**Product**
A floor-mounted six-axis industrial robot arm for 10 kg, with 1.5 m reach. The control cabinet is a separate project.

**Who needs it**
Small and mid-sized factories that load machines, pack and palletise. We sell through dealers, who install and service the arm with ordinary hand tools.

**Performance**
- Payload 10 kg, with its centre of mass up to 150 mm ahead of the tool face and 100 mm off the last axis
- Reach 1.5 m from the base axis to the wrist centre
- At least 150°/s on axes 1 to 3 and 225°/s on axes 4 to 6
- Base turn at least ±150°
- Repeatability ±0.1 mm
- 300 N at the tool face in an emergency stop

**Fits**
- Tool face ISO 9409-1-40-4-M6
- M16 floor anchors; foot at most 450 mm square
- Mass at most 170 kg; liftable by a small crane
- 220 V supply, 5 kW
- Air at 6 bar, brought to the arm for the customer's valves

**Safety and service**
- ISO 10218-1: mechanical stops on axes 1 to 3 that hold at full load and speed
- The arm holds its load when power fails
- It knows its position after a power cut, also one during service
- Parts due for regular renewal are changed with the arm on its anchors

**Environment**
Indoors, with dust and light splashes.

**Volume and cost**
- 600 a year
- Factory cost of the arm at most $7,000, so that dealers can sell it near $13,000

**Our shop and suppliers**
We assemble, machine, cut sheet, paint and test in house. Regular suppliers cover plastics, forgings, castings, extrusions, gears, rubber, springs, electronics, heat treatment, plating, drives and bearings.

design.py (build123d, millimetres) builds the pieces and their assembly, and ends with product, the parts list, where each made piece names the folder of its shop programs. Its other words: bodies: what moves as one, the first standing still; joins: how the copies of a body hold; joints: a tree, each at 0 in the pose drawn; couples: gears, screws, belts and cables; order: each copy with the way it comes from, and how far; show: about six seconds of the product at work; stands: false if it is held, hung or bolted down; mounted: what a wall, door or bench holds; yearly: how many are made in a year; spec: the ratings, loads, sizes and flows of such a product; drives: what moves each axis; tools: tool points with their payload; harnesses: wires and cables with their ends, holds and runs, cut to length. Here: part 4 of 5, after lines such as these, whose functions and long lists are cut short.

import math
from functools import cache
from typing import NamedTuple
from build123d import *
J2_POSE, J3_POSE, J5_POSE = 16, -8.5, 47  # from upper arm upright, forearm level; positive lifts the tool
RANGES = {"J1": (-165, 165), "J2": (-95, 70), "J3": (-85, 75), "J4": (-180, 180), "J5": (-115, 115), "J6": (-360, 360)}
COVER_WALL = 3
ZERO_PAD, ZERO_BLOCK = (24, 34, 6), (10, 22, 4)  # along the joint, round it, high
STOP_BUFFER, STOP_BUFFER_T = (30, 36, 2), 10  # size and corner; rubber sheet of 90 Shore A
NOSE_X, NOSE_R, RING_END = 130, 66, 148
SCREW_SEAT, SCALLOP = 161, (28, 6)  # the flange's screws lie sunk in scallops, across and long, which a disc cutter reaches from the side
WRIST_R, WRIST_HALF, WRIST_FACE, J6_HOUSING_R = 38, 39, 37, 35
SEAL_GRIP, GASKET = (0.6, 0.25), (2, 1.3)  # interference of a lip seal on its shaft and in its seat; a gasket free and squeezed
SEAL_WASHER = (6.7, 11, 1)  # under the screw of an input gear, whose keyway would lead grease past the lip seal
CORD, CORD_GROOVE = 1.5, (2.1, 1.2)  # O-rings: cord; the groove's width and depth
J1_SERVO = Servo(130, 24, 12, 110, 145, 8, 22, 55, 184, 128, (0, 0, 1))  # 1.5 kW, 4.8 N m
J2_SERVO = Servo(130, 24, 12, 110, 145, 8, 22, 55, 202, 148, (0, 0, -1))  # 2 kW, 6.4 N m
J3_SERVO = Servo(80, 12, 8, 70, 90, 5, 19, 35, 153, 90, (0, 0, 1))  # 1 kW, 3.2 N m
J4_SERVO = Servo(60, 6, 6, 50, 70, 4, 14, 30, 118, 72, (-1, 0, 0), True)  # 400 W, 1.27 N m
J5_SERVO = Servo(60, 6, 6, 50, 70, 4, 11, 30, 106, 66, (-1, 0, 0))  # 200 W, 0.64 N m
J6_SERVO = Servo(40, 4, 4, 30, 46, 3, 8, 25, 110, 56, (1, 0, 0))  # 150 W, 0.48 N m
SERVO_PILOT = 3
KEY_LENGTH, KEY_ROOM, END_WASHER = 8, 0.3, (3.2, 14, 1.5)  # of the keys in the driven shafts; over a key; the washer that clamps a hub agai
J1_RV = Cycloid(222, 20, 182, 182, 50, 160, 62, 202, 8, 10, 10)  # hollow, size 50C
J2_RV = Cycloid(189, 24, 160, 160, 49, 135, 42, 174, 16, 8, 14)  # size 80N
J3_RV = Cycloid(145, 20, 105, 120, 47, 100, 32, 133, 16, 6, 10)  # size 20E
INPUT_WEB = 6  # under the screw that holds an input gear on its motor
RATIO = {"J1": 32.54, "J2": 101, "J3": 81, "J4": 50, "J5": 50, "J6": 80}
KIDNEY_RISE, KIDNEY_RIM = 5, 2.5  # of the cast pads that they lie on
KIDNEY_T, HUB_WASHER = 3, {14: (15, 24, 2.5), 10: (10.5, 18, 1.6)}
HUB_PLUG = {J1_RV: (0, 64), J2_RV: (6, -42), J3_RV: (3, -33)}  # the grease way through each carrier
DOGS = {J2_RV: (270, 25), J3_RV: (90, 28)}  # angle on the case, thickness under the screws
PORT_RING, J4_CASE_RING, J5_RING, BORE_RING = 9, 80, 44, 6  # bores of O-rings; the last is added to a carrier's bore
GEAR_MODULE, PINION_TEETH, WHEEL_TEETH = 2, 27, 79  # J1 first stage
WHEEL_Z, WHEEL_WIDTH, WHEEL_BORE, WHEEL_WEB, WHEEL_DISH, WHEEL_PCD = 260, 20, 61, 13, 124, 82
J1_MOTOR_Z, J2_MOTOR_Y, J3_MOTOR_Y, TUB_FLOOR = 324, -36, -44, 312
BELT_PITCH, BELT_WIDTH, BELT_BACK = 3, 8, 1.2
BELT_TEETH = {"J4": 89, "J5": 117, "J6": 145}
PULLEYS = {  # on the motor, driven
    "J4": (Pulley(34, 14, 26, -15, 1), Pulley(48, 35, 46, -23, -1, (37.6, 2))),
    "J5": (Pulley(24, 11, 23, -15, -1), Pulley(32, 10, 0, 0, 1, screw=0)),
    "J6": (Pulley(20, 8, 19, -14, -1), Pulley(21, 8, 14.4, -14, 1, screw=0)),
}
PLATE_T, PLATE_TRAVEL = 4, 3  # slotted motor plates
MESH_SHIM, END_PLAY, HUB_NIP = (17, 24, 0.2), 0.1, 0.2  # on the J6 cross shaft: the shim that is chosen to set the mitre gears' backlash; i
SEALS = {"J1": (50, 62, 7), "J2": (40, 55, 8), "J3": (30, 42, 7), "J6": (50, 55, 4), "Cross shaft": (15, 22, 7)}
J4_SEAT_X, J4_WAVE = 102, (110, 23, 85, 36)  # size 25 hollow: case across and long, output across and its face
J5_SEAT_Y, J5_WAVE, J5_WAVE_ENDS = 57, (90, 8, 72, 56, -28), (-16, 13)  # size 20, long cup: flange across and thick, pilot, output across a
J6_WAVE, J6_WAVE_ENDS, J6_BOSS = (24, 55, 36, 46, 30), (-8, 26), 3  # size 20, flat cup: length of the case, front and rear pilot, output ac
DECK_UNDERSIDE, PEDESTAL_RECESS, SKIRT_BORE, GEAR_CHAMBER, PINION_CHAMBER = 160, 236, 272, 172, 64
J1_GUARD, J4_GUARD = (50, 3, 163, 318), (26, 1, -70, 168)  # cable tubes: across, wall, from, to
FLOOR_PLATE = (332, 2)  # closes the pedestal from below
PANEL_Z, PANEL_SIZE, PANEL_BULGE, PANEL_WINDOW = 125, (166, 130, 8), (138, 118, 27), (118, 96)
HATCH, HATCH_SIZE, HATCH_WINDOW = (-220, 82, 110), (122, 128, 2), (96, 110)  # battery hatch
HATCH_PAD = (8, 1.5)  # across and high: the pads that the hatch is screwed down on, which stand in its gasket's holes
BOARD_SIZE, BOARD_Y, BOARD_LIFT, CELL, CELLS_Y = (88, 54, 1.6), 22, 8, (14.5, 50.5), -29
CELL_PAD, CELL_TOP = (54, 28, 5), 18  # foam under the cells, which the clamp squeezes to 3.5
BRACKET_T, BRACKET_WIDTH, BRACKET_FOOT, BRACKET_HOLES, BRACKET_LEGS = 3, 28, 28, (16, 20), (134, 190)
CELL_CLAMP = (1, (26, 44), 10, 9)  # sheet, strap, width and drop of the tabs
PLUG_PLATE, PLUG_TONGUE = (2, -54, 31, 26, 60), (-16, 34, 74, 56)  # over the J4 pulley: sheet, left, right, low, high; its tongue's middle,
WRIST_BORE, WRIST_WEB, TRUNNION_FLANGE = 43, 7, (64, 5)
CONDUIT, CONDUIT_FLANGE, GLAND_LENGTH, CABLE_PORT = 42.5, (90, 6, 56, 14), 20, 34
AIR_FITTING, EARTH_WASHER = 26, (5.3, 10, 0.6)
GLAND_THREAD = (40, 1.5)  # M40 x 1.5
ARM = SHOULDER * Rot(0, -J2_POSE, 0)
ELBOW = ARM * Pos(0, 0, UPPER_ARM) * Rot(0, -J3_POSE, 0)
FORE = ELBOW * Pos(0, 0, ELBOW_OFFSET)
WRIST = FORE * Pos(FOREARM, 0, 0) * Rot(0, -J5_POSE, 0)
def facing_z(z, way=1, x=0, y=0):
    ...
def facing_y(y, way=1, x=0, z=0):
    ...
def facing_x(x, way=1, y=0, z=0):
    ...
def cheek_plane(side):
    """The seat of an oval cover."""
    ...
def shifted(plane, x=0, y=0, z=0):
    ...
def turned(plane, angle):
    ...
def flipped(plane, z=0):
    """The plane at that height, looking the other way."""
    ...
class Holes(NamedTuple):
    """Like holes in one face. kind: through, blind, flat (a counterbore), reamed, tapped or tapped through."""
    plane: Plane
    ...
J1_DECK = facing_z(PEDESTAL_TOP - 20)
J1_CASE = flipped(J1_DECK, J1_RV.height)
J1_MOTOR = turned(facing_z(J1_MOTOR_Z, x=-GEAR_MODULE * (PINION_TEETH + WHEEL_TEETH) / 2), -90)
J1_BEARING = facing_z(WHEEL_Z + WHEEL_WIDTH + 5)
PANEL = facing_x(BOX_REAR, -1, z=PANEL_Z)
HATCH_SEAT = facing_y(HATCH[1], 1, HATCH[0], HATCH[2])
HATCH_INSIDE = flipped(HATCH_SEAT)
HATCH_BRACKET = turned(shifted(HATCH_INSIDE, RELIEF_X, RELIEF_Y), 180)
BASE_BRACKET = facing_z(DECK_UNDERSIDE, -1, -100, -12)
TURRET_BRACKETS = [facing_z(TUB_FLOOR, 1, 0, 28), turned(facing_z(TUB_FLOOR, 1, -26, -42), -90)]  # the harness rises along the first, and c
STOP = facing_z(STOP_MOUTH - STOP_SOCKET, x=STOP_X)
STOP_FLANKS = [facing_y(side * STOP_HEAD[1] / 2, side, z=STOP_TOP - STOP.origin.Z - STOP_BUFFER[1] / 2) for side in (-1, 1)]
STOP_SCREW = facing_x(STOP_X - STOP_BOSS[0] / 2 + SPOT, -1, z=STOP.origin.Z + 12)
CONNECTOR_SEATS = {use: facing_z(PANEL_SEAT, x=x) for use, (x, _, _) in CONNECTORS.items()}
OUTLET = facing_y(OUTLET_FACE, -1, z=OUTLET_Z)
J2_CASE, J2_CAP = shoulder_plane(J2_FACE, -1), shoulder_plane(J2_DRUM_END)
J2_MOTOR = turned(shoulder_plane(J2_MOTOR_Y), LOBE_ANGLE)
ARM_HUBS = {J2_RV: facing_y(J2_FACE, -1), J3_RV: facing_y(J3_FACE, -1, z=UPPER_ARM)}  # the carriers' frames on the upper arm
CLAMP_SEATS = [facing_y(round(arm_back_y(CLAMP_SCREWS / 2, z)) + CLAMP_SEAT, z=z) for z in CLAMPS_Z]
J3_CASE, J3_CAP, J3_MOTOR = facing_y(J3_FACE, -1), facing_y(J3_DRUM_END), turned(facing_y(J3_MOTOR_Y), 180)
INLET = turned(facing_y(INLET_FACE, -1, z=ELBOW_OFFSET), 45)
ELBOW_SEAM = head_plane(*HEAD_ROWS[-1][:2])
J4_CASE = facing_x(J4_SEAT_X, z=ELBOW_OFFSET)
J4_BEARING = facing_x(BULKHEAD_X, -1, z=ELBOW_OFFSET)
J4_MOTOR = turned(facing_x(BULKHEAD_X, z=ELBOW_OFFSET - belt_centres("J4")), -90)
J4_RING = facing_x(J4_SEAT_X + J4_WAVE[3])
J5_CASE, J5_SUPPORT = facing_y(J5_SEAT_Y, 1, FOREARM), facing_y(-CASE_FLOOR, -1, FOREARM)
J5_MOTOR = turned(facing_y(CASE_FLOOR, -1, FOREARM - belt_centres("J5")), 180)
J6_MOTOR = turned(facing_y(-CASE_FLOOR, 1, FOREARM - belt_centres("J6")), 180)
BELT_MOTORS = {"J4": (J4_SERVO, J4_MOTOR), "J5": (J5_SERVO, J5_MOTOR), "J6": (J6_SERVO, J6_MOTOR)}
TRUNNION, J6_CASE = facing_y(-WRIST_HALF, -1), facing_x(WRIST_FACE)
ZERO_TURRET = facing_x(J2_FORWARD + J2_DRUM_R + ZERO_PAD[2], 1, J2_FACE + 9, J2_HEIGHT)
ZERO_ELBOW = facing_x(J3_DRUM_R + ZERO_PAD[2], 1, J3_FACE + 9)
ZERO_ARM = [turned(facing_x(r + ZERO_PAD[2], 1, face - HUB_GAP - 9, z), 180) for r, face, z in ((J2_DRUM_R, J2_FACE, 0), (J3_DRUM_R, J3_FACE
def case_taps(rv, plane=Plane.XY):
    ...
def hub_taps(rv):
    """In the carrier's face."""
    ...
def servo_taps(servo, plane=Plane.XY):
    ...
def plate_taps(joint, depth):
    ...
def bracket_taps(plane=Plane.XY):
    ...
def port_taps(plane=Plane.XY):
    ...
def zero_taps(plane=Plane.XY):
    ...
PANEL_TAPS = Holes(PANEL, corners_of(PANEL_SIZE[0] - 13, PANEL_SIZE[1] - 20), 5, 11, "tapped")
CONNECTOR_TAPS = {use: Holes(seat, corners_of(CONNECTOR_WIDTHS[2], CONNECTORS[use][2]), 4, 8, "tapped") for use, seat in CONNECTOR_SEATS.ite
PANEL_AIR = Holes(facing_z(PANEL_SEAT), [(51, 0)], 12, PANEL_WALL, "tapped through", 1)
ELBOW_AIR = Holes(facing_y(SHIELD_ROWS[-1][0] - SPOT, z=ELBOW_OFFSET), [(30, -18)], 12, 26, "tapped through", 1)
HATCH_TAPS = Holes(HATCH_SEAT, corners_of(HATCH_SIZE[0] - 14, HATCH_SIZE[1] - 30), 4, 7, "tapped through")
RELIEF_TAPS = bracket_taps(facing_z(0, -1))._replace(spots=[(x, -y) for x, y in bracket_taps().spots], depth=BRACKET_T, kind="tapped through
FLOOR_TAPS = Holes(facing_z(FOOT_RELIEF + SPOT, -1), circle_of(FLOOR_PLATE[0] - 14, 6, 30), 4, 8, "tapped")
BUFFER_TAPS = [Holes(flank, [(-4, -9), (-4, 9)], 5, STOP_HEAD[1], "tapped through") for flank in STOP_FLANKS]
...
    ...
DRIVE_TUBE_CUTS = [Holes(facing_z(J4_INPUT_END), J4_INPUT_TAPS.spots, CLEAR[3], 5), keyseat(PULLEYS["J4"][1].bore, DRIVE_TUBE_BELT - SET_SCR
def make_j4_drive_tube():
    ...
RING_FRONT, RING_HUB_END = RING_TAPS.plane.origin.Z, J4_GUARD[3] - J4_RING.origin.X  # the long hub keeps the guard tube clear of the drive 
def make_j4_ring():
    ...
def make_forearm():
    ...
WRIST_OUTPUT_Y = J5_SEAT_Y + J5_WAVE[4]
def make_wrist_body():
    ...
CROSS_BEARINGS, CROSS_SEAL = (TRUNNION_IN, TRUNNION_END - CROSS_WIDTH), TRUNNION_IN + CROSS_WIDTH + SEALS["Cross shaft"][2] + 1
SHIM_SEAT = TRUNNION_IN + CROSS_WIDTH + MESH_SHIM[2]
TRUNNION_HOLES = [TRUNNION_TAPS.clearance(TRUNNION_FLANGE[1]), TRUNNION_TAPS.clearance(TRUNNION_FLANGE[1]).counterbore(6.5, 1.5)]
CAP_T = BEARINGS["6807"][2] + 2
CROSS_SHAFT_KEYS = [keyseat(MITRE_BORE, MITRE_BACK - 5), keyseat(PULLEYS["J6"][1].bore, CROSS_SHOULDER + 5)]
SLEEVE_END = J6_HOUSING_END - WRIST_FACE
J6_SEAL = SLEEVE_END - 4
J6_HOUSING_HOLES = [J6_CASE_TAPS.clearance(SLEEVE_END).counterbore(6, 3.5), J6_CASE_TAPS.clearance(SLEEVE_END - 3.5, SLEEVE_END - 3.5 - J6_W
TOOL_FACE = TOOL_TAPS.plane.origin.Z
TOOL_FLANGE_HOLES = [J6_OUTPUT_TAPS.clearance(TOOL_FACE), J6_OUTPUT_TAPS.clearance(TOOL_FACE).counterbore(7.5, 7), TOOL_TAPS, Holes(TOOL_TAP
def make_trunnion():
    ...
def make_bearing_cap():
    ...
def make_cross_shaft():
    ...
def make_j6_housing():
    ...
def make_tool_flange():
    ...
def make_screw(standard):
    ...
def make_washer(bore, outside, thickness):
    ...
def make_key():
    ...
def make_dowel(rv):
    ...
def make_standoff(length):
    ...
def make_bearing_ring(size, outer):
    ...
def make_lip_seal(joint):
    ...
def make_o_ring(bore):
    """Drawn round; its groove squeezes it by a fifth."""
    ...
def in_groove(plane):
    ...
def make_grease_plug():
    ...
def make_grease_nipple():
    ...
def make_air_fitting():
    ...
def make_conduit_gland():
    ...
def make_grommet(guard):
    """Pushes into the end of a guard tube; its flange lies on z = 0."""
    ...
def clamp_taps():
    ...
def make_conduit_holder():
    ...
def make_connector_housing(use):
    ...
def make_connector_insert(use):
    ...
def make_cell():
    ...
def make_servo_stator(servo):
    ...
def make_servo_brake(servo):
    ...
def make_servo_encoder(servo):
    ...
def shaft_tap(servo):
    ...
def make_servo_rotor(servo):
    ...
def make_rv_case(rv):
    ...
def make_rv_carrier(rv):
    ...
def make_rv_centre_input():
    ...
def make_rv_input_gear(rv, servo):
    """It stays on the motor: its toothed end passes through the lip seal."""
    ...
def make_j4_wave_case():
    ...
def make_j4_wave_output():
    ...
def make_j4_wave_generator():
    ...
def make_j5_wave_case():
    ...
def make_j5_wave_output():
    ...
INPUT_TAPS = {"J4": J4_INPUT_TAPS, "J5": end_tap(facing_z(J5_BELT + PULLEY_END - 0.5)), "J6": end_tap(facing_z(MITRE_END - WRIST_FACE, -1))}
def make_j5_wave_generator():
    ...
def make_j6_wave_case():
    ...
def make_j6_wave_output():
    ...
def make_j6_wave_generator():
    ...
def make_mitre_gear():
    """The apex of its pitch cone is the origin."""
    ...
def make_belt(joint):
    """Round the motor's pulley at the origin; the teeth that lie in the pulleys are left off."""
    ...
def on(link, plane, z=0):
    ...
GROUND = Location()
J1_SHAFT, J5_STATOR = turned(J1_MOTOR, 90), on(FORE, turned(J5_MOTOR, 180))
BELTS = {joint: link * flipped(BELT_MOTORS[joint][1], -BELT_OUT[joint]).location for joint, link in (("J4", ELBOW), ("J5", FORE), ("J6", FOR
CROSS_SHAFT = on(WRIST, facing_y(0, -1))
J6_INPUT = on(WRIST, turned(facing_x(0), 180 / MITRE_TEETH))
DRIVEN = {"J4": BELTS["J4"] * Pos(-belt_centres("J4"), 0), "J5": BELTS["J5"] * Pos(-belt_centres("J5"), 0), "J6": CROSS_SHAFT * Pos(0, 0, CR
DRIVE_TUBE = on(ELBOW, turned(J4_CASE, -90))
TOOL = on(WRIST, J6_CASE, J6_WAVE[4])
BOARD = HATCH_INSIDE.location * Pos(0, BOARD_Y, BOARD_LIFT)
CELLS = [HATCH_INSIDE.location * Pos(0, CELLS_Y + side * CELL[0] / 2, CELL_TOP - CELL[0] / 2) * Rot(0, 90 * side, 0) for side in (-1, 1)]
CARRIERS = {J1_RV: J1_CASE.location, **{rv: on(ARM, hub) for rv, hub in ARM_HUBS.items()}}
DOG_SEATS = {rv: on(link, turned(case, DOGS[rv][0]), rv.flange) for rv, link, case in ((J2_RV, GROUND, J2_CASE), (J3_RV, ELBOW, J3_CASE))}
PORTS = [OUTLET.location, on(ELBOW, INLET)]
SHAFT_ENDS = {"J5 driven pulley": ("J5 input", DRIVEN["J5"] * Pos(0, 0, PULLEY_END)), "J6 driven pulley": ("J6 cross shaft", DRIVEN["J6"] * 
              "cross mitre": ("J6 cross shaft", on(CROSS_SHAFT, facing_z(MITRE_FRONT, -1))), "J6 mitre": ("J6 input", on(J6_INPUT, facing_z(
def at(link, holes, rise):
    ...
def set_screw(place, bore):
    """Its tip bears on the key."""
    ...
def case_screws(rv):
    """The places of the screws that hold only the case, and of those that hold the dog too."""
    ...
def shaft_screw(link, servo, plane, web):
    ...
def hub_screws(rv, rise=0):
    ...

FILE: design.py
# Each fastening: the body that it moves with, its screw and the places of the screws.
# Cap screws are of class 12.9; all but those of the covers, the board, the cells and the earth go in with medium thread locker.
FASTENINGS = {
    "J1 carrier": ("base", "ISO4762 M10x45", at(J1_CASE.location, hub_taps(J1_RV), J1_DECK.origin.Z - DECK_UNDERSIDE)),
    "stop": ("base", "ISO4762 M8x30", [STOP_SCREW.location]),
    **{f"{side} buffer": ("base", "ISO7380 M5x16", at(STOP.location, taps, STOP_BUFFER_T)) for side, taps in zip(("near", "far"), BUFFER_TAPS)},
    "base bracket": ("base", "ISO4762 M4x8", bracket_taps(BASE_BRACKET).places(BRACKET_T)),
    "earth": ("base", "ISO4762 M5x8", EARTH_TAP.places(EARTH_WASHER[2])),
    "floor plate": ("base", "ISO7380 M4x8", FLOOR_TAPS.places(FLOOR_PLATE[1])),
    "panel": ("base", "ISO4762 M5x16", PANEL_TAPS.places(PANEL_SIZE[2] - 1)),
    **{f"{use} connector": ("base", "ISO4762 M4x10", at(PANEL.location, taps, 4)) for use, taps in CONNECTOR_TAPS.items()},
    "board": ("base", "ISO4762 M3x8", [HATCH_INSIDE.location * Pos(x, y, BOARD_LIFT + BOARD_SIZE[2]) for x, y in BOARD_POSTS]),
    "cells": ("base", "ISO4762 M3x8", [HATCH_INSIDE.location * Pos(x, y, CELL_TOP + CELL_CLAMP[0]) for x, y in CELL_POSTS]),
    "hatch bracket": ("base", "ISO7380 M4x6", at(HATCH_BRACKET.location, RELIEF_TAPS, HATCH_SIZE[2])),
    "hatch": ("base", "ISO4762 M4x8", HATCH_TAPS.places(HATCH_SIZE[2])),
    "J1 case": ("turret", "ISO4762 M10x40", case_taps(J1_RV, J1_CASE).places(J1_RV.flange)),
    "centre gear": ("J1 gear", "ISO4762 M5x20", WHEEL_TAPS.places(WHEEL_WEB)),
    "J1 shaft": ("J1 rotor", "ISO4762 M6x20", shaft_screw(GROUND, J1_SERVO, J1_MOTOR, 3)),
    "J1 motor": ("turret", "ISO4762 M8x25", servo_taps(J1_SERVO, J1_MOTOR).places(J1_SERVO.flange)),
    "turret brackets": ("turret", "ISO4762 M4x8", [place for plane in TURRET_BRACKETS for place in bracket_taps(plane).places(BRACKET_T)]),
    "outlet": ("turret", "ISO7380 M4x12", port_taps(OUTLET).places(CONDUIT_FLANGE[1])),
    "hood": ("turret", "ISO4762 M4x10", [place for taps in HOOD_TAPS for place in taps.places(GASKET[1] + COVER_WALL)]),
    "J2 case": ("turret", "ISO4762 M8x40", case_screws(J2_RV)[0]),
    "J2 dog": ("turret", "ISO4762 M8x65", case_screws(J2_RV)[1]),
    "J2 motor": ("turret", "ISO4762 M8x25", servo_taps(J2_SERVO, J2_MOTOR).places(J2_SERVO.flange)),
    "J2 shaft": ("J2 rotor", "ISO4762 M6x20", shaft_screw(GROUND, J2_SERVO, J2_MOTOR, INPUT_WEB + SEAL_WASHER[2])),
    "J2 cap": ("turret", "ISO4762 M4x10", J2_CAP_TAPS.places(GASKET[1] + COVER_WALL)),
    "turret zero": ("turret", "ISO4762 M3x8", zero_taps(ZERO_TURRET).places(ZERO_BLOCK[2])),
    "J2 hub": ("upper arm", "ISO4762 M14x55", hub_screws(J2_RV, HUB_WASHER[14][2])),
    "J3 hub": ("upper arm", "ISO4762 M10x55", hub_screws(J3_RV, HUB_WASHER[10][2])),
    "holders": ("upper arm", "ISO4762 M5x16", [place for seat in CLAMP_SEATS for place in at(ARM, clamp_holes(seat), -9)]),
    "arm zero": ("upper arm", "ISO4762 M3x8", [place for plane in ZERO_ARM for place in at(ARM, zero_taps(plane), ZERO_BLOCK[2])]),
    "J3 case": ("elbow", "ISO4762 M6x30", case_screws(J3_RV)[0]),
    "J3 dog": ("elbow", "ISO4762 M6x60", case_screws(J3_RV)[1]),
    "J3 motor": ("elbow", "ISO4762 M5x16", at(ELBOW, servo_taps(J3_SERVO, J3_MOTOR), J3_SERVO.flange)),
    "J3 shaft": ("J3 rotor", "ISO4762 M6x20", shaft_screw(ELBOW, J3_SERVO, J3_MOTOR, INPUT_WEB + SEAL_WASHER[2])),
    "J3 cap": ("elbow", "ISO4762 M4x10", at(ELBOW, J3_CAP_TAPS, GASKET[1] + COVER_WALL)),
    "elbow zero": ("elbow", "ISO4762 M3x8", at(ELBOW, zero_taps(ZERO_ELBOW), ZERO_BLOCK[2])),
    "inlet": ("elbow", "ISO7380 M4x12", at(ELBOW, port_taps(INLET), CONDUIT_FLANGE[1])),
    "elbow bracket": ("elbow", "ISO4762 M4x10", at(ELBOW, PLUG_PLATE_TAPS, PLUG_PLATE[0])),
    "elbow cover": ("elbow", "ISO4762 M4x10", at(ELBOW, ELBOW_COVER_TAPS, GASKET[1] + COVER_WALL)),
    "J4 case": ("elbow", "ISO4762 M4x30", at(ELBOW, J4_CASE_TAPS, J4_WAVE[1])),
    "drive tube": ("J4 input", "ISO4762 M3x10", at(DRIVE_TUBE, J4_INPUT_TAPS, 5)),
    "J4 ring": ("forearm", "ISO4762 M5x16", at(on(ELBOW, J4_CASE), J4_OUTPUT_TAPS, RING_FRONT - 1)),
    "forearm": ("forearm", "ISO4762 M5x25", at(on(FORE, J4_RING), RING_TAPS, SCREW_SEAT - RING_END)),
    "J5 case": ("forearm", "ISO4762 M4x16", at(FORE, J5_CASE_TAPS, J5_WAVE[1])),
    "bearing cap": ("forearm", "ISO4762 M4x16", at(FORE, J5_SUPPORT_TAPS, CAP_T)),
    "near cover": ("forearm", "ISO4762 M3x10", at(FORE, OVAL_TAPS[0], GASKET[1] + COVER_WALL)),
    "far cover": ("forearm", "ISO4762 M3x10", at(FORE, OVAL_TAPS[1], GASKET[1] + COVER_WALL)),
    "J5 output": ("wrist", "ISO4762 M5x16", at(on(WRIST, facing_y(J5_SEAT_Y)), J5_OUTPUT_TAPS, WRIST_WEB)),
    "trunnion": ("wrist", "ISO4762 M3x10", at(WRIST, TRUNNION_TAPS, TRUNNION_FLANGE[1] - TRUNNION_HOLES[1].depth)),
    "J6 case": ("wrist", "ISO4762 M3x40", at(WRIST, J6_CASE_TAPS, SLEEVE_END - J6_HOUSING_HOLES[0].depth)),
    "tool flange": ("flange", "ISO4762 M4x12", at(on(WRIST, J6_CASE), J6_OUTPUT_TAPS, TOOL_FACE - TOOL_FLANGE_HOLES[1].depth)),
    "J4 driven pulley": ("J4 input", "ISO4026 M4x4", set_screw(DRIVEN["J4"], PULLEYS["J4"][1].bore)),
    **{hub: (body, "ISO7380 M3x8", [place * Pos(0, 0, END_WASHER[2])]) for hub, (body, place) in SHAFT_ENDS.items()},
}
for joint, link, body in (("J4", ELBOW, "elbow"), ("J5", FORE, "forearm"), ("J6", FORE, "forearm")):
    servo, plane = BELT_MOTORS[joint]
    FASTENINGS |= {
        f"{joint} motor": (body, f"ISO4762 M{servo.screw}x{servo.flange + PLATE_T}", at(link, servo_taps(servo, plane), servo.flange)),
        f"{joint} plate": (body, "ISO4762 M4x10", at(link, plate_taps(joint, 0), PLATE_T)),
        f"{joint} motor pulley": (f"{joint} rotor", "ISO4026 M4x4", set_screw(BELTS[joint], servo.shaft)),
    }


def screws(standard):
    return [place * make_screw(standard) for _, size, places in FASTENINGS.values() if size == standard for place in places]


def copies(piece, places):
    return [place * piece for place in places]


if __name__ == "__main__":
    assembly = Compound(children=[
        GROUND * make_pedestal(),  # Pedestal-1
        FLOOR_TAPS.plane.location * make_floor_plate(),  # Floor plate-1
        *copies(make_washer(*EARTH_WASHER), EARTH_TAP.places()),  # Earth washer
        PANEL.location * make_connector_panel(),  # Connector panel-1
        on(GROUND, PANEL, GASKET[1] - GASKET[0]) * make_panel_gasket(),  # Panel gasket-1
        on(PANEL.location, CONNECTOR_SEATS["power"]) * make_connector_housing("power"),  # Connector housing-1
        on(PANEL.location, CONNECTOR_SEATS["power"]) * make_connector_insert("power"),  # Connector insert-1
        on(PANEL.location, CONNECTOR_SEATS["encoder"]) * make_connector_housing("encoder"),  # Encoder connector housing-1
        on(PANEL.location, CONNECTOR_SEATS["encoder"]) * make_connector_insert("encoder"),  # Encoder connector insert-1
        *copies(make_air_fitting(), at(PANEL.location, PANEL_AIR, 0) + at(ELBOW, ELBOW_AIR, 0)),  # Air fitting
        on(GROUND, HATCH_SEAT, -(GASKET[0] + HATCH_PAD[1]) / 2) * make_hatch_gasket(),  # Hatch gasket-1
        HATCH_INSIDE.location * make_battery_hatch(),  # Battery hatch-1
        *copies(make_standoff(HATCH_SIZE[2] + BOARD_LIFT), [HATCH_INSIDE.location * Pos(x, y, -HATCH_SIZE[2]) for x, y in BOARD_POSTS]),  # Board standoff
        *copies(make_standoff(HATCH_SIZE[2] + CELL_TOP), [HATCH_INSIDE.location * Pos(x, y, -HATCH_SIZE[2]) for x, y in CELL_POSTS]),  # Clamp standoff
        HATCH_BRACKET.location * make_hatch_bracket(),  # Hatch bracket-1
        BOARD * make_encoder_board(),  # Encoder board-1
        HATCH_INSIDE.location * Pos(0, CELLS_Y) * make_cell_pad(),  # Cell pad-1
        *copies(make_cell(), CELLS),  # Backup cell
        HATCH_INSIDE.location * Pos(0, CELLS_Y, CELL_TOP) * make_battery_clamp(),  # Battery clamp-1
        STOP.location * make_stop_block(),  # Stop block-1
        *copies(make_j1_buffer(), [on(STOP.location, flank) for flank in STOP_FLANKS]),  # J1 buffer
        NIPPLE_SEAT.location * make_grease_nipple(),  # Grease nipple-1
        *copies(make_cable_bracket(), [BASE_BRACKET.location, TURRET_BRACKETS[1].location]),  # Cable bracket
        TURRET_BRACKETS[0].location * make_turret_bracket(),  # Turret bracket-1
        Pos(0, 0, J1_GUARD[2]) * make_j1_guard_tube(),  # J1 guard tube-1
        *copies(make_grommet(J1_GUARD), [facing_z(DECK_UNDERSIDE, -1).location, facing_z(J1_GUARD[3]).location]),  # J1 grommet
        J1_CASE.location * make_rv_carrier(J1_RV),  # J1 reducer carrier-1
        J1_CASE.location * make_rv_case(J1_RV),  # J1 reducer case-1
        GROUND * make_rv_centre_input(),  # J1 reducer input-1
        in_groove(flipped(J1_CASE)) * make_o_ring(J1_RV.pilot + 1),  # J1 case O-ring-1
        in_groove(J1_CASE.offset(J1_RV.height)) * make_o_ring(J1_RV.bore + BORE_RING),  # J1 carrier O-ring-1
        *copies(make_o_ring(PORT_RING), [carrier * in_groove(facing_z(rv.height, 1, *HUB_PLUG[rv])) for rv, carrier in CARRIERS.items()]),  # Port O-ring
        Pos(0, 0, WHEEL_Z) * make_j1_centre_gear(),  # J1 centre gear-1
        Pos(0, 0, WHEEL_Z + WHEEL_WEB) * make_bearing_spacer(),  # Bearing spacer-1
        J1_BEARING.location * make_bearing_ring("6812", False),  # Gear bearing inner-1
        J1_BEARING.location * make_bearing_ring("6812", True),  # Gear bearing outer-1
        GROUND * make_turret(),  # Turret-1
        facing_z(TUB_FLOOR, -1).location * make_lip_seal("J1"),  # J1 lip seal-1
        in_groove(J1_MOTOR) * make_o_ring(J1_SERVO.pilot),  # J1 motor O-ring-1
        J1_MOTOR.location * make_servo_stator(J1_SERVO),  # J1 motor stator-1
        J1_MOTOR.location * make_servo_brake(J1_SERVO),  # J1 motor brake-1
        J1_MOTOR.location * make_servo_encoder(J1_SERVO),  # J1 motor encoder-1
        J1_SHAFT.location * make_servo_rotor(J1_SERVO),  # J1 motor rotor-1
        J1_SHAFT.location * make_j1_pinion(),  # J1 pinion-1
        flipped(J1_SHAFT, -J1_SERVO.reach - 1).location * make_washer(6.6, 30, 3),  # Shaft end washer-1
        GROUND * make_hood_gasket(),  # Hood gasket-1
        Pos(0, 0, GASKET[1]) * make_j1_hood(),  # J1 hood-1
        *copies(make_conduit_flange(), PORTS),  # Conduit flange
        *copies(make_conduit_gland(), [port * Pos(0, 0, CONDUIT_FLANGE[3]) for port in PORTS]),  # Conduit gland
        J2_CASE.location * make_rv_case(J2_RV),  # J2 reducer case-1
        DOG_SEATS[J2_RV] * make_j2_stop_dog(),  # J2 stop dog-1
        DOG_SEATS[J2_RV] * Pos(J2_RV.pcd / 2, 0) * make_dowel(J2_RV),  # J2 dowel-1
        on(ARM, ARM_HUBS[J2_RV]) * make_rv_carrier(J2_RV),  # J2 reducer carrier-1
        J2_MOTOR.location * make_rv_input_gear(J2_RV, J2_SERVO),  # J2 reducer input-1
        in_groove(flipped(J2_CASE)) * make_o_ring(J2_RV.pilot + 1),  # J2 case O-ring-1
        ARM * in_groove(ARM_HUBS[J2_RV].offset(J2_RV.height)) * make_o_ring(J2_RV.bore + BORE_RING),  # J2 carrier O-ring-1
        flipped(J2_MOTOR, -SERVO_PILOT - 3).location * make_lip_seal("J2"),  # J2 lip seal-1
        J2_MOTOR.location * make_servo_stator(J2_SERVO),  # J2 motor stator-1
        J2_MOTOR.location * make_servo_brake(J2_SERVO),  # J2 motor brake-1
        J2_MOTOR.location * make_servo_encoder(J2_SERVO),  # J2 motor encoder-1
        J2_MOTOR.location * make_servo_rotor(J2_SERVO),  # J2 motor rotor-1
        J2_CAP.location * make_j2_gasket(),  # J2 gasket-1
        on(GROUND, J2_CAP, GASKET[1]) * make_j2_cap(),  # J2 cap-1
        ARM * make_upper_arm(),  # Upper arm-1
        *copies(make_j2_buffer(), [on(ARM, seat) for seat in buffer_seats(J2_RV)]),  # J2 buffer
        *copies(make_j3_buffer(), [on(ARM, seat) for seat in buffer_seats(J3_RV)]),  # J3 buffer
        *copies(make_j2_kidney_plate(), [on(ARM, turned(hub_floor(J2_RV), a), KIDNEY_RISE) for a in (0, 180)]),  # J2 kidney plate
        *copies(make_j3_kidney_plate(), [on(ARM, turned(hub_floor(J3_RV), a), KIDNEY_RISE) for a in (0, 180)]),  # J3 kidney plate
        *copies(make_washer(*HUB_WASHER[14]), hub_screws(J2_RV)),  # Washer M14
        *copies(make_washer(*HUB_WASHER[10]), hub_screws(J3_RV)),  # Washer M10
        *copies(make_conduit_holder(), [on(ARM, seat) for seat in CLAMP_SEATS]),  # Conduit holder
        *copies(make_zero_block(), [ZERO_TURRET.location, *(on(ARM, plane) for plane in ZERO_ARM), on(ELBOW, ZERO_ELBOW)]),  # Zero block
        *copies(make_grease_plug(), [J1_FILL.location, J2_FILL.location, *(on(ARM, shifted(hub_floor(rv), *HUB_PLUG[rv])) for rv in ARM_HUBS), on(ELBOW, J3_FILL), on(WRIST, WRIST_FILL), J1_VENT.location]),  # Grease plug
        ELBOW * make_elbow_housing(),  # Elbow housing-1
        on(ELBOW, J3_CASE) * make_rv_case(J3_RV),  # J3 reducer case-1
        DOG_SEATS[J3_RV] * make_j3_stop_dog(),  # J3 stop dog-1
        DOG_SEATS[J3_RV] * Pos(J3_RV.pcd / 2, 0) * make_dowel(J3_RV),  # J3 dowel-1
        on(ARM, ARM_HUBS[J3_RV]) * make_rv_carrier(J3_RV),  # J3 reducer carrier-1
        on(ELBOW, J3_MOTOR) * make_rv_input_gear(J3_RV, J3_SERVO),  # J3 reducer input-1
        *copies(make_washer(*SEAL_WASHER), shaft_screw(GROUND, J2_SERVO, J2_MOTOR, INPUT_WEB) + shaft_screw(ELBOW, J3_SERVO, J3_MOTOR, INPUT_WEB)),  # Seal washer
        ELBOW * in_groove(flipped(J3_CASE)) * make_o_ring(J3_RV.pilot + 1),  # J3 case O-ring-1
        ARM * in_groove(ARM_HUBS[J3_RV].offset(J3_RV.height)) * make_o_ring(J3_RV.bore + BORE_RING),  # J3 carrier O-ring-1
        on(ELBOW, flipped(J3_MOTOR, -SERVO_PILOT - 3)) * make_lip_seal("J3"),  # J3 lip seal-1
        on(ELBOW, J3_MOTOR) * make_servo_stator(J3_SERVO),  # J3 motor stator-1
        on(ELBOW, J3_MOTOR) * make_servo_brake(J3_SERVO),  # J3 motor brake-1
        on(ELBOW, J3_MOTOR) * make_servo_encoder(J3_SERVO),  # J3 motor encoder-1
        on(ELBOW, J3_MOTOR) * make_servo_rotor(J3_SERVO),  # J3 motor rotor-1
        on(ELBOW, J3_CAP) * make_j3_gasket(),  # J3 gasket-1
        on(ELBOW, J3_CAP, GASKET[1]) * make_j3_cap(),  # J3 cap-1
        on(ELBOW, J4_BEARING) * make_elbow_bracket(),  # Elbow bracket-1
        on(ELBOW, ELBOW_SEAM) * make_elbow_gasket(),  # Elbow gasket-1
        on(ELBOW, ELBOW_SEAM, GASKET[1]) * make_elbow_cover(),  # Elbow cover-1
        on(ELBOW, J4_CASE) * make_j4_wave_case(),  # J4 reducer case-1
        on(ELBOW, J4_CASE) * make_j4_wave_output(),  # J4 reducer output-1
        DRIVE_TUBE * make_j4_wave_generator(),  # J4 wave generator-1
        ELBOW * in_groove(flipped(J4_CASE)) * make_o_ring(J4_CASE_RING),  # J4 case O-ring-1
        DRIVE_TUBE * make_j4_drive_tube(),  # J4 drive tube-1
        on(ELBOW, flipped(J4_BEARING)) * make_bearing_ring("6807", False),  # Tube bearing inner-1
        on(ELBOW, flipped(J4_BEARING)) * make_bearing_ring("6807", True),  # Tube bearing outer-1
        on(ELBOW, J4_MOTOR) * make_j4_motor_plate(),  # J4 motor plate-1
        on(ELBOW, J4_MOTOR) * make_servo_stator(J4_SERVO),  # J4 motor stator-1
        on(ELBOW, J4_MOTOR) * make_servo_brake(J4_SERVO),  # J4 motor brake-1
        on(ELBOW, J4_MOTOR) * make_servo_encoder(J4_SERVO),  # J4 motor encoder-1
        on(ELBOW, J4_MOTOR) * make_servo_rotor(J4_SERVO),  # J4 motor rotor-1
        BELTS["J4"] * make_j4_motor_pulley(),  # J4 motor pulley-1
        DRIVEN["J4"] * make_j4_driven_pulley(),  # J4 driven pulley-1
        BELTS["J4"] * make_belt("J4"),  # J4 belt-1
        on(FORE, J4_RING) * make_j4_ring(),  # J4 ring-1
        on(FORE, facing_x(J4_GUARD[2])) * make_j4_guard_tube(),  # J4 guard tube-1
        *copies(make_grommet(J4_GUARD), [on(FORE, facing_x(J4_GUARD[2], -1)), on(FORE, facing_x(J4_GUARD[3]))]),  # J4 grommet
        FORE * make_forearm(),  # Forearm-1
        *copies(make_oval_gasket(), [on(FORE, cheek_plane(side)) for side in (-1, 1)]),  # Oval gasket
        *copies(make_oval_cover(), [on(FORE, cheek_plane(side), GASKET[1]) for side in (-1, 1)]),  # Oval cover
        on(FORE, J5_CASE) * make_j5_wave_case(),  # J5 reducer case-1
        on(WRIST, facing_y(J5_SEAT_Y)) * make_j5_wave_output(),  # J5 reducer output-1
        on(FORE, turned(J5_CASE, 180)) * make_j5_wave_generator(),  # J5 wave generator-1
        on(FORE, J5_MOTOR) * make_j5_motor_plate(),  # J5 motor plate-1
        J5_STATOR * make_servo_stator(J5_SERVO),  # J5 motor stator-1
        J5_STATOR * make_servo_brake(J5_SERVO),  # J5 motor brake-1
        J5_STATOR * make_servo_encoder(J5_SERVO),  # J5 motor encoder-1
        on(FORE, J5_MOTOR) * make_servo_rotor(J5_SERVO),  # J5 motor rotor-1
        BELTS["J5"] * make_j5_motor_pulley(),  # J5 motor pulley-1
        DRIVEN["J5"] * make_j5_driven_pulley(),  # J5 driven pulley-1
        BELTS["J5"] * make_belt("J5"),  # J5 belt-1
        on(FORE, J6_MOTOR) * make_j6_motor_plate(),  # J6 motor plate-1
        on(FORE, J6_MOTOR) * make_servo_stator(J6_SERVO),  # J6 motor stator-1
        on(FORE, J6_MOTOR) * make_servo_brake(J6_SERVO),  # J6 motor brake-1
        on(FORE, J6_MOTOR) * make_servo_encoder(J6_SERVO),  # J6 motor encoder-1
        on(FORE, J6_MOTOR) * make_servo_rotor(J6_SERVO),  # J6 motor rotor-1
        BELTS["J6"] * make_j6_motor_pulley(),  # J6 motor pulley-1
        DRIVEN["J6"] * make_j6_driven_pulley(),  # J6 driven pulley-1
        BELTS["J6"] * make_belt("J6"),  # J6 belt-1
        on(FORE, J5_SUPPORT) * make_bearing_cap(),  # Bearing cap-1
        on(FORE, J5_SUPPORT) * make_bearing_ring("6807", False),  # Wrist bearing inner-1
        on(FORE, J5_SUPPORT) * make_bearing_ring("6807", True),  # Wrist bearing outer-1
        WRIST * make_wrist_body(),  # Wrist body-1
        WRIST * in_groove(facing_y(WRIST_OUTPUT_Y, -1)) * make_o_ring(J5_RING),  # J5 output O-ring-1
        WRIST * in_groove(TRUNNION) * make_o_ring(WRIST_BORE),  # Trunnion O-ring-1
        WRIST * in_groove(J6_CASE) * make_o_ring(J6_WAVE[2]),  # J6 case O-ring-1
        on(WRIST, TRUNNION) * make_trunnion(),  # Trunnion-1
        on(WRIST, TRUNNION, CROSS_BEARINGS[0]) * make_bearing_ring("6901", False),  # Mitre bearing inner-1
        on(WRIST, TRUNNION, CROSS_BEARINGS[0]) * make_bearing_ring("6901", True),  # Mitre bearing outer-1

        on(WRIST, flipped(TRUNNION, SHIM_SEAT)) * make_washer(*MESH_SHIM),  # Mesh shim-1
        on(WRIST, TRUNNION, CROSS_BEARINGS[1]) * make_bearing_ring("6901", False),  # Shaft bearing inner-1
        on(WRIST, TRUNNION, CROSS_BEARINGS[1]) * make_bearing_ring("6901", True),  # Shaft bearing outer-1
        CROSS_SHAFT * make_cross_shaft(),  # Cross shaft-1
        on(WRIST, flipped(TRUNNION, CROSS_SEAL)) * make_lip_seal("Cross shaft"),  # Cross shaft lip seal-1
        *copies(make_key(), [on(DRIVE_TUBE, DRIVE_TUBE_CUTS[1].plane), *(on(CROSS_SHAFT, seat.plane) for seat in CROSS_SHAFT_KEYS)]),  # Key
        *copies(make_washer(*END_WASHER), [place for _, place in SHAFT_ENDS.values()]),  # Hub washer
        *copies(make_mitre_gear(), [CROSS_SHAFT, J6_INPUT]),  # Mitre gear
        on(WRIST, J6_CASE) * make_j6_wave_case(),  # J6 reducer case-1
        on(WRIST, J6_CASE) * make_j6_wave_output(),  # J6 reducer output-1
        J6_INPUT * Pos(0, 0, WRIST_FACE) * make_j6_wave_generator(),  # J6 wave generator-1
        on(WRIST, J6_CASE) * make_j6_housing(),  # J6 housing-1
        on(WRIST, flipped(J6_CASE, J6_SEAL)) * make_lip_seal("J6"),  # J6 lip seal-1
        TOOL * make_tool_flange(),  # Tool flange-1
        *screws("ISO4762 M3x8"),  # Cap screw M3x8
        *screws("ISO4762 M3x10"),  # Cap screw M3x10
        *screws("ISO4762 M3x40"),  # Cap screw M3x40
        *screws("ISO4762 M4x8"),  # Cap screw M4x8
        *screws("ISO4762 M4x10"),  # Cap screw M4x10
        *screws("ISO4762 M4x12"),  # Cap screw M4x12
        *screws("ISO4762 M4x16"),  # Cap screw M4x16
        *screws("ISO4762 M4x30"),  # Cap screw M4x30
        *screws("ISO4762 M5x8"),  # Cap screw M5x8
        *screws("ISO4762 M5x16"),  # Cap screw M5x16
        *screws("ISO4762 M5x20"),  # Cap screw M5x20
        *screws("ISO4762 M5x25"),  # Cap screw M5x25
        *screws("ISO4762 M6x20"),  # Cap screw M6x20
        *screws("ISO4762 M6x30"),  # Cap screw M6x30
        *screws("ISO4762 M6x60"),  # Cap screw M6x60
        *screws("ISO4762 M8x25"),  # Cap screw M8x25
        *screws("ISO4762 M8x30"),  # Cap screw M8x30
        *screws("ISO4762 M8x40"),  # Cap screw M8x40
        *screws("ISO4762 M8x65"),  # Cap screw M8x65
        *screws("ISO4762 M10x40"),  # Cap screw M10x40
        *screws("ISO4762 M10x45"),  # Cap screw M10x45
        *screws("ISO4762 M10x55"),  # Cap screw M10x55
        *screws("ISO4762 M14x55"),  # Cap screw M14x55
        *screws("ISO4026 M4x4"),  # Set screw M4x4
        *screws("ISO7380 M3x8"),  # Button screw M3x8
        *screws("ISO7380 M4x6"),  # Button screw M4x6
        *screws("ISO7380 M4x8"),  # Button screw M4x8
        *screws("ISO7380 M4x12"),  # Button screw M4x12
        *screws("ISO7380 M5x16"),  # Button screw M5x16
    ])


# ================= The product =================
RED, BLACK, PLASTIC = "#d8141e paint", "#1e1e20 paint", "#1e1e20 plastic"
SCREW_KINDS = {"ISO4762": "Cap screw", "ISO7380": "Button screw", "ISO4026": "Set screw"}
SERVOS = {"J1": J1_SERVO, "J2": J2_SERVO, "J3": J3_SERVO, "J4": J4_SERVO, "J5": J5_SERVO, "J6": J6_SERVO}
SERVO_DATA = {"J1": (1500, 8.0, 7600), "J2": (2000, 9.5, 8800), "J3": (1000, 5.7, 3700), "J4": (400, 2.6, 1600), "J5": (200, 1.6, 1200), "J6": (150, 1.4, 700)}  # W, A, g
SERVO_PLACES = {"J1": J1_MOTOR.location, "J2": J2_MOTOR.location, "J3": on(ELBOW, J3_MOTOR), "J4": on(ELBOW, J4_MOTOR), "J5": J5_STATOR, "J6": on(FORE, J6_MOTOR)}


def point(link, x=0, y=0, z=0):
    return [round(v, 3) for v in (link * Pos(x, y, z)).position]


def way(link, x=0, y=0, z=0):
    return [round(v, 6) for v in (link * Pos(x, y, z)).position - link.position]


def screw_name(standard):
    kind, size = standard.split()
    return f"{SCREW_KINDS[kind]} {size}"


def fastening(key):
    """The names of one fastening's screws."""
    _, standard, places = FASTENINGS[key]
    before = list(FASTENINGS.values())[:list(FASTENINGS).index(key)]
    first = sum(len(others) for _, size, others in before if size == standard)
    return [f"{screw_name(standard)}-{first + k + 1}" for k in range(len(places))]


def several(name, count):
    return [f"{name}-{k + 1}" for k in range(count)]


def threads(*patterns):
    return [{"male": False, "d": h.d, "pitch": h.pitch, "from": point(place), "to": point(place, z=-h.depth)} for h in patterns if isinstance(h, Holes) and "tapped" in h.kind for place in h.places()]


def stud(d, pitch, length):
    return [{"male": True, "d": d, "pitch": pitch, "from": [0, 0, 0], "to": [0, 0, -length]}]


def bought(name, grams, finish="steel", material="steel", **more):
    return {"bought": name, "grams": grams, "finish": finish, "material": material, **more}


MADE = {
    ("cast iron", BLACK): ["Pedestal"],
    ("aluminium A356", RED): ["Turret", "Upper arm", "Elbow housing", "Forearm", "Wrist body"],
    ("aluminium A356", BLACK): ["Connector panel"],
    ("ABS", PLASTIC): ["J1 hood", "J2 cap", "J3 cap", "Elbow cover", "Oval cover"],
    ("aluminium 6061-T6", "black anodised"): ["Conduit flange", "J4 ring"],
    ("aluminium 6061-T6", "aluminium"): ["Bearing cap", *(f"{joint} {kind} pulley" for joint in PULLEYS for kind in ("motor", "driven"))],
    ("steel DC01", BLACK): ["Battery hatch"],
    ("steel DC01", "zinc steel"): ["Battery clamp", "Floor plate", "Elbow bracket"],
    ("structural steel S355", "zinc steel"): ["Cable bracket", "Turret bracket", "Hatch bracket"],
    ("mild steel S235", "zinc steel"): ["J4 motor plate", "J5 motor plate", "J6 motor plate"],
    ("mild steel S235", "blackened steel"): ["J2 kidney plate", "J3 kidney plate", "Zero block"],
    ("stainless steel 304", "stainless steel"): ["J1 guard tube", "J4 guard tube"],
    ("case-hardening steel 16MnCr5", "steel"): ["J1 pinion", "J1 centre gear"],
    ("steel C45", "steel"): ["Bearing spacer", "J4 drive tube", "Trunnion", "Cross shaft"],
    ("structural steel S355", "blackened steel"): ["Stop block"],
    ("steel C45", "blackened steel"): ["J2 stop dog", "J3 stop dog", "J6 housing", "Tool flange"],
    ("FR4", "green"): ["Encoder board"],
    ("foam", "black rubber"): ["Oval gasket", "Hood gasket", "J2 gasket", "J3 gasket", "Elbow gasket", "Panel gasket", "Hatch gasket", "Cell pad"],
    ("TPU", "#c9962e plastic"): ["J2 buffer", "J3 buffer"],
    ("rubber NBR", "black rubber"): ["J1 buffer"],
}
PIECES = {name: {"folder": name.lower().replace(" ", "_"), "material": material, "finish": finish} for (material, finish), names in MADE.items() for name in names}
PLATED = [FASTENINGS[key][1] for key in ("J2 hub", "J3 hub", "outlet")]
PIECES |= {screw_name(standard): {"bought": standard, "finish": "zinc steel" if standard in PLATED else "blackened steel"} for _, standard, _ in FASTENINGS.values()}
for joint, servo in SERVOS.items():
    watts, amps, grams = SERVO_DATA[joint]
    name = f"AC servo motor {watts} W 220 V {amps} A, 3000 rpm rated and 5000 at most, frame {servo.frame}, with key, shaft seal, 24 V brake and 17-bit absolute encoder" + ", on flying leads" * servo.leads
    PIECES |= {f"{joint} motor stator": bought(name, 0.55 * grams, BLACK), f"{joint} motor brake": bought(name, 0.18 * grams, "blackened steel"),
               f"{joint} motor encoder": bought(name, 0.04 * grams, PLASTIC, "PA6"), f"{joint} motor rotor": bought(name, 0.23 * grams, threads=threads(shaft_tap(servo)) * (servo.frame > 60))}
for joint, rv, size, grams in (("J1", J1_RV, "50C hollow", (6000, 7900, 700)), ("J2", J2_RV, "80N", (3800, 5100, 500)), ("J3", J3_RV, "20E", (1900, 2600, 200))):
    name = f"cycloidal reducer RV-{size}, ratio {RATIO[joint]}, with main bearings, output seal and input gear" + ", case flange with a dowel hole" * (rv in DOGS)
    PIECES |= {f"{joint} reducer case": bought(name, grams[0]), f"{joint} reducer carrier": bought(name, grams[1], threads=threads(hub_taps(rv))),
               f"{joint} reducer input": bought(name, grams[2], threads=threads(WHEEL_TAPS) * (joint == "J1")),
               f"{joint} case O-ring": {"bought": f"ORING {rv.pilot + 1}x{CORD}", "material": "rubber NBR"}, f"{joint} carrier O-ring": {"bought": f"ORING {rv.bore + BORE_RING}x{CORD}", "material": "rubber NBR"}}
for joint, size, grams, taps in (("J4", "25 hollow", (1150, 560, 330), J4_OUTPUT_TAPS), ("J5", "20 long cup", (520, 400, 130), J5_OUTPUT_TAPS), ("J6", "20 flat cup", (380, 260, 100), J6_OUTPUT_TAPS)):
    name = f"strain wave reducer size {size}, ratio {RATIO[joint]}, sealed, with crossed-roller bearing and input shaft"
    PIECES |= {f"{joint} reducer case": bought(name, grams[0], "blackened steel"), f"{joint} reducer output": bought(name, grams[1], threads=threads(taps)),
               f"{joint} wave generator": bought(name, grams[2], threads=threads(INPUT_TAPS[joint])),
               f"{joint} belt": bought(f"toothed belt HTD {BELT_TEETH[joint] * BELT_PITCH}-3M-{BELT_WIDTH}", BELT_TEETH[joint] // 15, "black rubber", "rubber CR")}
PIECES |= {f"{use} O-ring": {"bought": f"ORING {bore}x{CORD}", "material": "rubber NBR"}
           for use, bore in (("Port", PORT_RING), ("J1 motor", J1_SERVO.pilot), ("J4 case", J4_CASE_RING), ("J5 output", J5_RING), ("Trunnion", WRIST_BORE), ("J6 case", J6_WAVE[2]))}
PIECES |= {f"{joint} lip seal": bought("radial shaft seal {}x{}x{} FKM".format(*size) + ", thin section, to order" * (joint == "J6"), size[1] * size[2] // 30, "black rubber", "rubber FKM") for joint, size in SEALS.items()}
PIECES |= {f"{use} bearing {ring}": bought(name, grams) for ring in ("inner", "outer")
           for use, name, grams in (("Gear", "ball bearing 6812-2RS 60x78x10, greased for life", 52), ("Tube", "ball bearing 6807-ZZ 35x47x7", 15), ("Wrist", "ball bearing 6807-2RS 35x47x7", 15),
                                    ("Mitre", "ball bearing 6901 12x24x6, open", 5), ("Shaft", "ball bearing 6901-2RS 12x24x6", 5))}
PIECES |= {
    "Board standoff": {"bought": f"STANDOFF M3x{HATCH_SIZE[2] + BOARD_LIFT}"},
    "Clamp standoff": {"bought": f"STANDOFF M3x{HATCH_SIZE[2] + CELL_TOP}"},
    "Mitre gear": bought("stock mitre gear, module 1.5, 20 teeth, hardened, bore 8 with keyway", 45),
    "Key": bought("parallel key DIN 6885 A 3x3x8", 0.5),
    "J2 dowel": bought("hardened dowel pin ISO 8734 8 m6 x 32", 13),
    "J3 dowel": bought("hardened dowel pin ISO 8734 6 m6 x 24", 5),
    "Hub washer": bought("large washer 3.2x14x1.5", 2),
    "Mesh shim": bought("shim ring DIN 988 17x24x0.2", 0.4),
    "Washer M14": bought("washer ISO 7092, 14", 5),
    "Washer M10": bought("washer ISO 7092, 10", 2),
    "Shaft end washer": bought("large washer 6.6x30x3", 16),
    "Seal washer": bought("bonded seal 6.7x11x1, steel with an NBR lip", 0.4, "zinc steel"),
    "Earth washer": bought("serrated lock washer DIN 6798 A 5.3", 0.3, "zinc steel"),
    "J1 grommet": bought("ribbed push-in grommet for a bore of 44", 4, "black rubber", "rubber NBR"),
    "J4 grommet": bought("ribbed push-in grommet for a bore of 24", 2, "black rubber", "rubber NBR"),
    "Grease plug": bought("screw plug M8x1 with captive NBR seal", 5, "zinc steel", threads=stud(8, 1, 8)),
    "Grease nipple": bought("long grease nipple M8x1, head DIN 71412", 9, "zinc steel", threads=stud(8, 1, 6)),
    "Air fitting": bought("push-in bulkhead fitting M12x1 for 6 mm hose, 10 bar", 22, "nickel", "brass", threads=stud(12, 1, AIR_FITTING)),
    "Conduit gland": bought("conduit gland AD42.5, M40x1.5", 24, PLASTIC, "PA6", threads=stud(*GLAND_THREAD, 12)),
    "Conduit holder": bought("conduit clamp AD42.5 with two M5 inserts", 30, PLASTIC, "PA6", threads=threads(clamp_taps())),
    "Backup cell": bought("lithium primary cell ER14505 3.6 V 2.4 Ah, sleeved, with leads", 18, "blue plastic"),
}
for use, kind, grams in (("Connector", "16B, modular, 9 x 40 A + 29 x 10 A + PE, 250 V", 110), ("Encoder connector", "10B, EMC housing, 42 x 10 A + PE", 85)):
    name = f"heavy-duty bulkhead connector, size {kind}, two latches"
    PIECES |= {f"{use} housing": bought(name, grams, "grey paint", "aluminium A380"), f"{use} insert": bought(name, grams - 20, "grey plastic", "PC")}


def motor(joint):
    return [f"{joint} motor {part}-1" for part in ("stator", "brake", "encoder")]


BODIES = {
    "base": ["Pedestal-1"],
    "turret": ["Turret-1", "J1 reducer case-1", "J1 case O-ring-1", "Gear bearing outer-1", "J1 lip seal-1", *motor("J1"), "J1 motor O-ring-1", "J1 hood-1", "Hood gasket-1", "J2 gasket-1", "Cable bracket-2", "Turret bracket-1", "Conduit flange-1", "Conduit gland-1",
               "J2 reducer case-1", "J2 stop dog-1", "J2 dowel-1", "J2 case O-ring-1", "J2 lip seal-1", *motor("J2"), "J2 cap-1", "Zero block-1", "Grease plug-1", "Grease plug-2", "Grease plug-7"],
    "J1 gear": ["J1 reducer input-1", "J1 centre gear-1", "Bearing spacer-1", "Gear bearing inner-1"],
    "J1 rotor": ["J1 motor rotor-1", "J1 pinion-1", "Shaft end washer-1"],
    "J2 rotor": ["J2 motor rotor-1", "J2 reducer input-1", "Seal washer-1"],
    "upper arm": ["Upper arm-1", "J2 reducer carrier-1", "J2 carrier O-ring-1", "J3 reducer carrier-1", "J3 carrier O-ring-1", "Port O-ring-2", "Port O-ring-3", *several("J2 kidney plate", 2), *several("J3 kidney plate", 2),
                  *several("Washer M14", 6), *several("Washer M10", 6), *several("J2 buffer", 2), *several("J3 buffer", 2), *several("Conduit holder", 2), "Zero block-2", "Zero block-3", "Grease plug-3", "Grease plug-4"],
    "elbow": ["Elbow housing-1", "J3 reducer case-1", "J3 stop dog-1", "J3 dowel-1", "J3 case O-ring-1", "J3 lip seal-1", *motor("J3"), "J3 cap-1", "J3 gasket-1", "Elbow bracket-1", "Elbow cover-1", "Elbow gasket-1", "Conduit flange-2", "Conduit gland-2",
              "Air fitting-2", "Zero block-4", "Grease plug-5", "J4 reducer case-1", "J4 case O-ring-1", "Tube bearing outer-1", "J4 motor plate-1", *motor("J4"), "J4 belt-1"],
    "J3 rotor": ["J3 motor rotor-1", "J3 reducer input-1", "Seal washer-2"],
    "J4 rotor": ["J4 motor rotor-1", "J4 motor pulley-1"],
    "J4 input": ["J4 wave generator-1", "J4 drive tube-1", "Tube bearing inner-1", "Key-1", "J4 driven pulley-1"],
    "forearm": ["Forearm-1", "J4 reducer output-1", "J4 ring-1", "J4 guard tube-1", *several("J4 grommet", 2), *several("Oval gasket", 2), *several("Oval cover", 2),
                "J5 reducer case-1", "J5 motor plate-1", *motor("J5"), "J5 belt-1",
                "J6 motor plate-1", *motor("J6"), "J6 belt-1", "Bearing cap-1", "Wrist bearing outer-1"],
    "J5 rotor": ["J5 motor rotor-1", "J5 motor pulley-1"],
    "J5 input": ["J5 wave generator-1", "J5 driven pulley-1", "Hub washer-1"],
    "J6 rotor": ["J6 motor rotor-1", "J6 motor pulley-1"],
    "wrist": ["Wrist body-1", "J5 reducer output-1", "Trunnion-1", "Wrist bearing inner-1", "Mitre bearing outer-1", "Mesh shim-1", "Shaft bearing outer-1", "J6 reducer case-1", "J6 housing-1", "J6 lip seal-1", "Grease plug-6",
              "J5 output O-ring-1", "Trunnion O-ring-1", "J6 case O-ring-1", "Cross shaft lip seal-1"],
    "J6 cross shaft": ["Cross shaft-1", "Mitre gear-1", "J6 driven pulley-1", "Mitre bearing inner-1", "Shaft bearing inner-1", "Key-2", "Key-3", "Hub washer-2", "Hub washer-3"],
    "J6 input": ["J6 wave generator-1", "Mitre gear-2", "Hub washer-4"],
    "flange": ["Tool flange-1", "J6 reducer output-1"],
}
for key, (body, _, _) in FASTENINGS.items():
    BODIES[body] += fastening(key)


def hinge(name, carrier, moves, link, axis, pose=0):
    joint = {"name": name, "type": "hinge", "on": carrier, "moves": moves, "at": point(link), "axis": way(link, *axis)}
    return joint | {"range": [limit - pose for limit in RANGES[name]]} if name in RANGES else joint


ALONG_X, AGAINST_Y, ALONG_Z = (1, 0, 0), (0, -1, 0), (0, 0, 1)
JOINTS = [
    hinge("J1", "base", "turret", Pos(J1_CASE.origin), ALONG_Z),
    hinge("J2", "turret", "upper arm", J2_CASE.location, ALONG_Z, J2_POSE),
    hinge("J3", "upper arm", "elbow", on(ELBOW, J3_CASE), ALONG_Z, J3_POSE),
    hinge("J4", "elbow", "forearm", on(ELBOW, J4_CASE), ALONG_Z),
    hinge("J5", "forearm", "wrist", WRIST, AGAINST_Y, J5_POSE),
    hinge("J6", "wrist", "flange", TOOL, ALONG_Z),
    hinge("J1 gear", "turret", "J1 gear", Pos(0, 0, WHEEL_Z), ALONG_Z),
    hinge("J4 input", "elbow", "J4 input", DRIVE_TUBE, ALONG_Z),
    hinge("J5 input", "forearm", "J5 input", WRIST * Pos(0, J5_SEAT_Y), AGAINST_Y),
    hinge("J6 input", "wrist", "J6 input", J6_INPUT, ALONG_Z),
    hinge("J6 cross shaft", "wrist", "J6 cross shaft", CROSS_SHAFT, ALONG_Z),
    *(hinge(f"{joint} rotor", carrier, f"{joint} rotor", SERVO_PLACES[joint], ALONG_Z) for joint, carrier in zip(SERVOS, ("turret", "turret", "elbow", "elbow", "forearm", "forearm"))),
]
COUPLES = [
    {"follows": "J1 gear", "drive": "J1", "ratio": -RATIO["J1"], "between": ["J1 reducer input-1", "J1 reducer carrier-1"], "unit": True},
    {"follows": "J1 rotor", "drive": "J1 gear", "ratio": -WHEEL_TEETH / PINION_TEETH, "between": ["J1 pinion-1", "J1 centre gear-1"]},
    *({"follows": f"{joint} rotor", "drive": joint, "ratio": sense * RATIO[joint], "between": [f"{joint} reducer input-1", f"{joint} reducer carrier-1"], "unit": True} for joint, sense in (("J2", -1), ("J3", 1))),
    *({"follows": f"{joint} input", "drive": joint, "ratio": -RATIO[joint], "between": [f"{joint} wave generator-1", f"{joint} reducer output-1"], "unit": True} for joint in PULLEYS),
    {"follows": "J6 cross shaft", "drive": "J6 input", "ratio": -1, "between": ["Mitre gear-1", "Mitre gear-2"]},
    *({"follows": f"{joint} rotor", "drive": shaft, "between": [f"{joint} motor pulley-1", f"{joint} driven pulley-1"], "belt": f"{joint} belt-1"}
      for joint, shaft in zip(PULLEYS, ("J4 input", "J5 input", "J6 cross shaft"))),
]
# Rated and peak N m: motor torque x ratio x 0.8 (0.72 through the mitre gears), or the reducer's rating where that is less; degrees a second
DRIVE_DATA = {"J1": (365, 1090, 190), "J2": (515, 1545, 173), "J3": (167, 412, 223), "J4": (51, 127, 254), "J5": (33, 73, 270), "J6": (24, 51, 342)}
DRIVES = [{"joint": joint, "by": [f"{joint} motor stator-1", f"{joint} motor rotor-1"], "rated": rated, "peak": peak, "speed": speed, "brake": True} for joint, (rated, peak, speed) in DRIVE_DATA.items()]
DRIVES[-1]["with"] = "J5"

UP, DOWN, NEAR, FAR, REAR, FRONT = [0, 0, 1], [0, 0, -1], [0, -1, 0], [0, 1, 0], [-1, 0, 0], [1, 0, 0]
AHEAD, BEHIND, OUTWARD = way(FORE, 1), way(FORE, -1), way(WRIST, 1)


def put(names, side=None, travel=40):
    step = {"put": [names] if isinstance(names, str) else names}
    return step | {"from": side, "travel": travel} if side else step


def screw_in(key, well=5):
    _, standard, places = FASTENINGS[key]
    return put(fastening(key), way(places[0], z=1), int(standard.split("x")[1]) + well)


def group(name, side, travel, *steps):
    return [{"group": name, "steps": list(steps)}, put(f"@{name}", side, travel)]


def whole_motor(joint):
    return [*motor(joint), f"{joint} motor rotor-1"]


def cycloid(joint):
    return [f"{joint} reducer {part}-1" for part in ("case", "carrier")]


def dog_steps(joint):
    return [*group(f"{joint} dog", NEAR, 50, put(f"{joint} stop dog-1"), put(f"{joint} dowel-1", FAR)), screw_in(f"{joint} dog", 20)]


def geared_motor_steps(joint, washer, travel):
    return [*group(f"{joint} motor unit", FAR, travel, put(whole_motor(joint)), put(f"{joint} reducer input-1", NEAR, 70), put(washer, NEAR), screw_in(f"{joint} shaft", 30)), screw_in(f"{joint} motor")]


def strain_wave(joint):
    return [f"{joint} reducer case-1", f"{joint} reducer output-1", f"{joint} wave generator-1"]


def belt_motor_steps(joint, side):
    back = [-v for v in side]
    return [*group(f"{joint} motor unit", side, 170, put(f"{joint} motor plate-1"), put(whole_motor(joint), back), screw_in(f"{joint} motor"),
                   put(f"{joint} motor pulley-1", side), screw_in(f"{joint} motor pulley")), screw_in(f"{joint} plate")]


def clamped_hub(piece, hub, side):
    return [put(piece, side), put(f"Hub washer-{list(SHAFT_ENDS).index(hub) + 1}", side), screw_in(hub)]


def belt_step(joint):
    return {"put": [f"{joint} belt-1"], "in_place": "threaded"}  # an endless belt, slipped over its pulleys while the motor plate is slack


TURRET_STEPS = [
    put("Turret-1"),
    *group("J1 reducer", DOWN, 110, put([*cycloid("J1"), "J1 reducer input-1"]), put("J1 case O-ring-1", UP, 80), put(["J1 carrier O-ring-1", "Port O-ring-1"], DOWN), put("J1 centre gear-1", UP, 50), screw_in("centre gear"),
           put("Bearing spacer-1", UP), put(["Gear bearing outer-1", "Gear bearing inner-1"], UP)),
    screw_in("J1 case"),
]
ELBOW_STEPS = [
    put("Elbow housing-1"), put("J3 lip seal-1", FAR, 190),
    *group("J3 reducer", NEAR, 60, put(cycloid("J3")), put("J3 case O-ring-1", FAR, 50), put(["J3 carrier O-ring-1", "Port O-ring-3"], NEAR)), screw_in("J3 case"),
    *dog_steps("J3"),
    *geared_motor_steps("J3", "Seal washer-2", 230),
    *group("J4 reducer", AHEAD, 220, put(strain_wave("J4")), put("J4 case O-ring-1", BEHIND), put("J4 drive tube-1", BEHIND), screw_in("drive tube"),
           put(["Tube bearing outer-1", "Tube bearing inner-1"], BEHIND, 60), put("Key-1", way(DRIVE_TUBE, 1), 10)), screw_in("J4 case"),
    put("J4 driven pulley-1", BEHIND, 60), screw_in("J4 driven pulley"),
    *belt_motor_steps("J4", BEHIND), belt_step("J4"), put("Elbow bracket-1", BEHIND, 60), screw_in("elbow bracket"),
    *group("J4 ring", AHEAD, 240, put("J4 ring-1"), put("J4 guard tube-1", BEHIND), put("J4 grommet-1", BEHIND), put("J4 grommet-2", AHEAD)), screw_in("J4 ring"),
    put("Conduit flange-2", NEAR), screw_in("inlet"), put("Conduit gland-2", NEAR), put("Grease plug-5", BEHIND, 15), put("Zero block-4", AHEAD), screw_in("elbow zero"),
]
J6_STEPS = [
    *group("J6 reducer", OUTWARD, 40, put(strain_wave("J6")), put("J6 case O-ring-1", way(WRIST, -1)), *clamped_hub("Mitre gear-2", "J6 mitre", way(WRIST, -1))),
    *group("J6 housing", OUTWARD, 50, put("J6 housing-1"), put("J6 lip seal-1", way(WRIST, -1), 50)), screw_in("J6 case"),
    put("Tool flange-1", OUTWARD), screw_in("tool flange"),
]
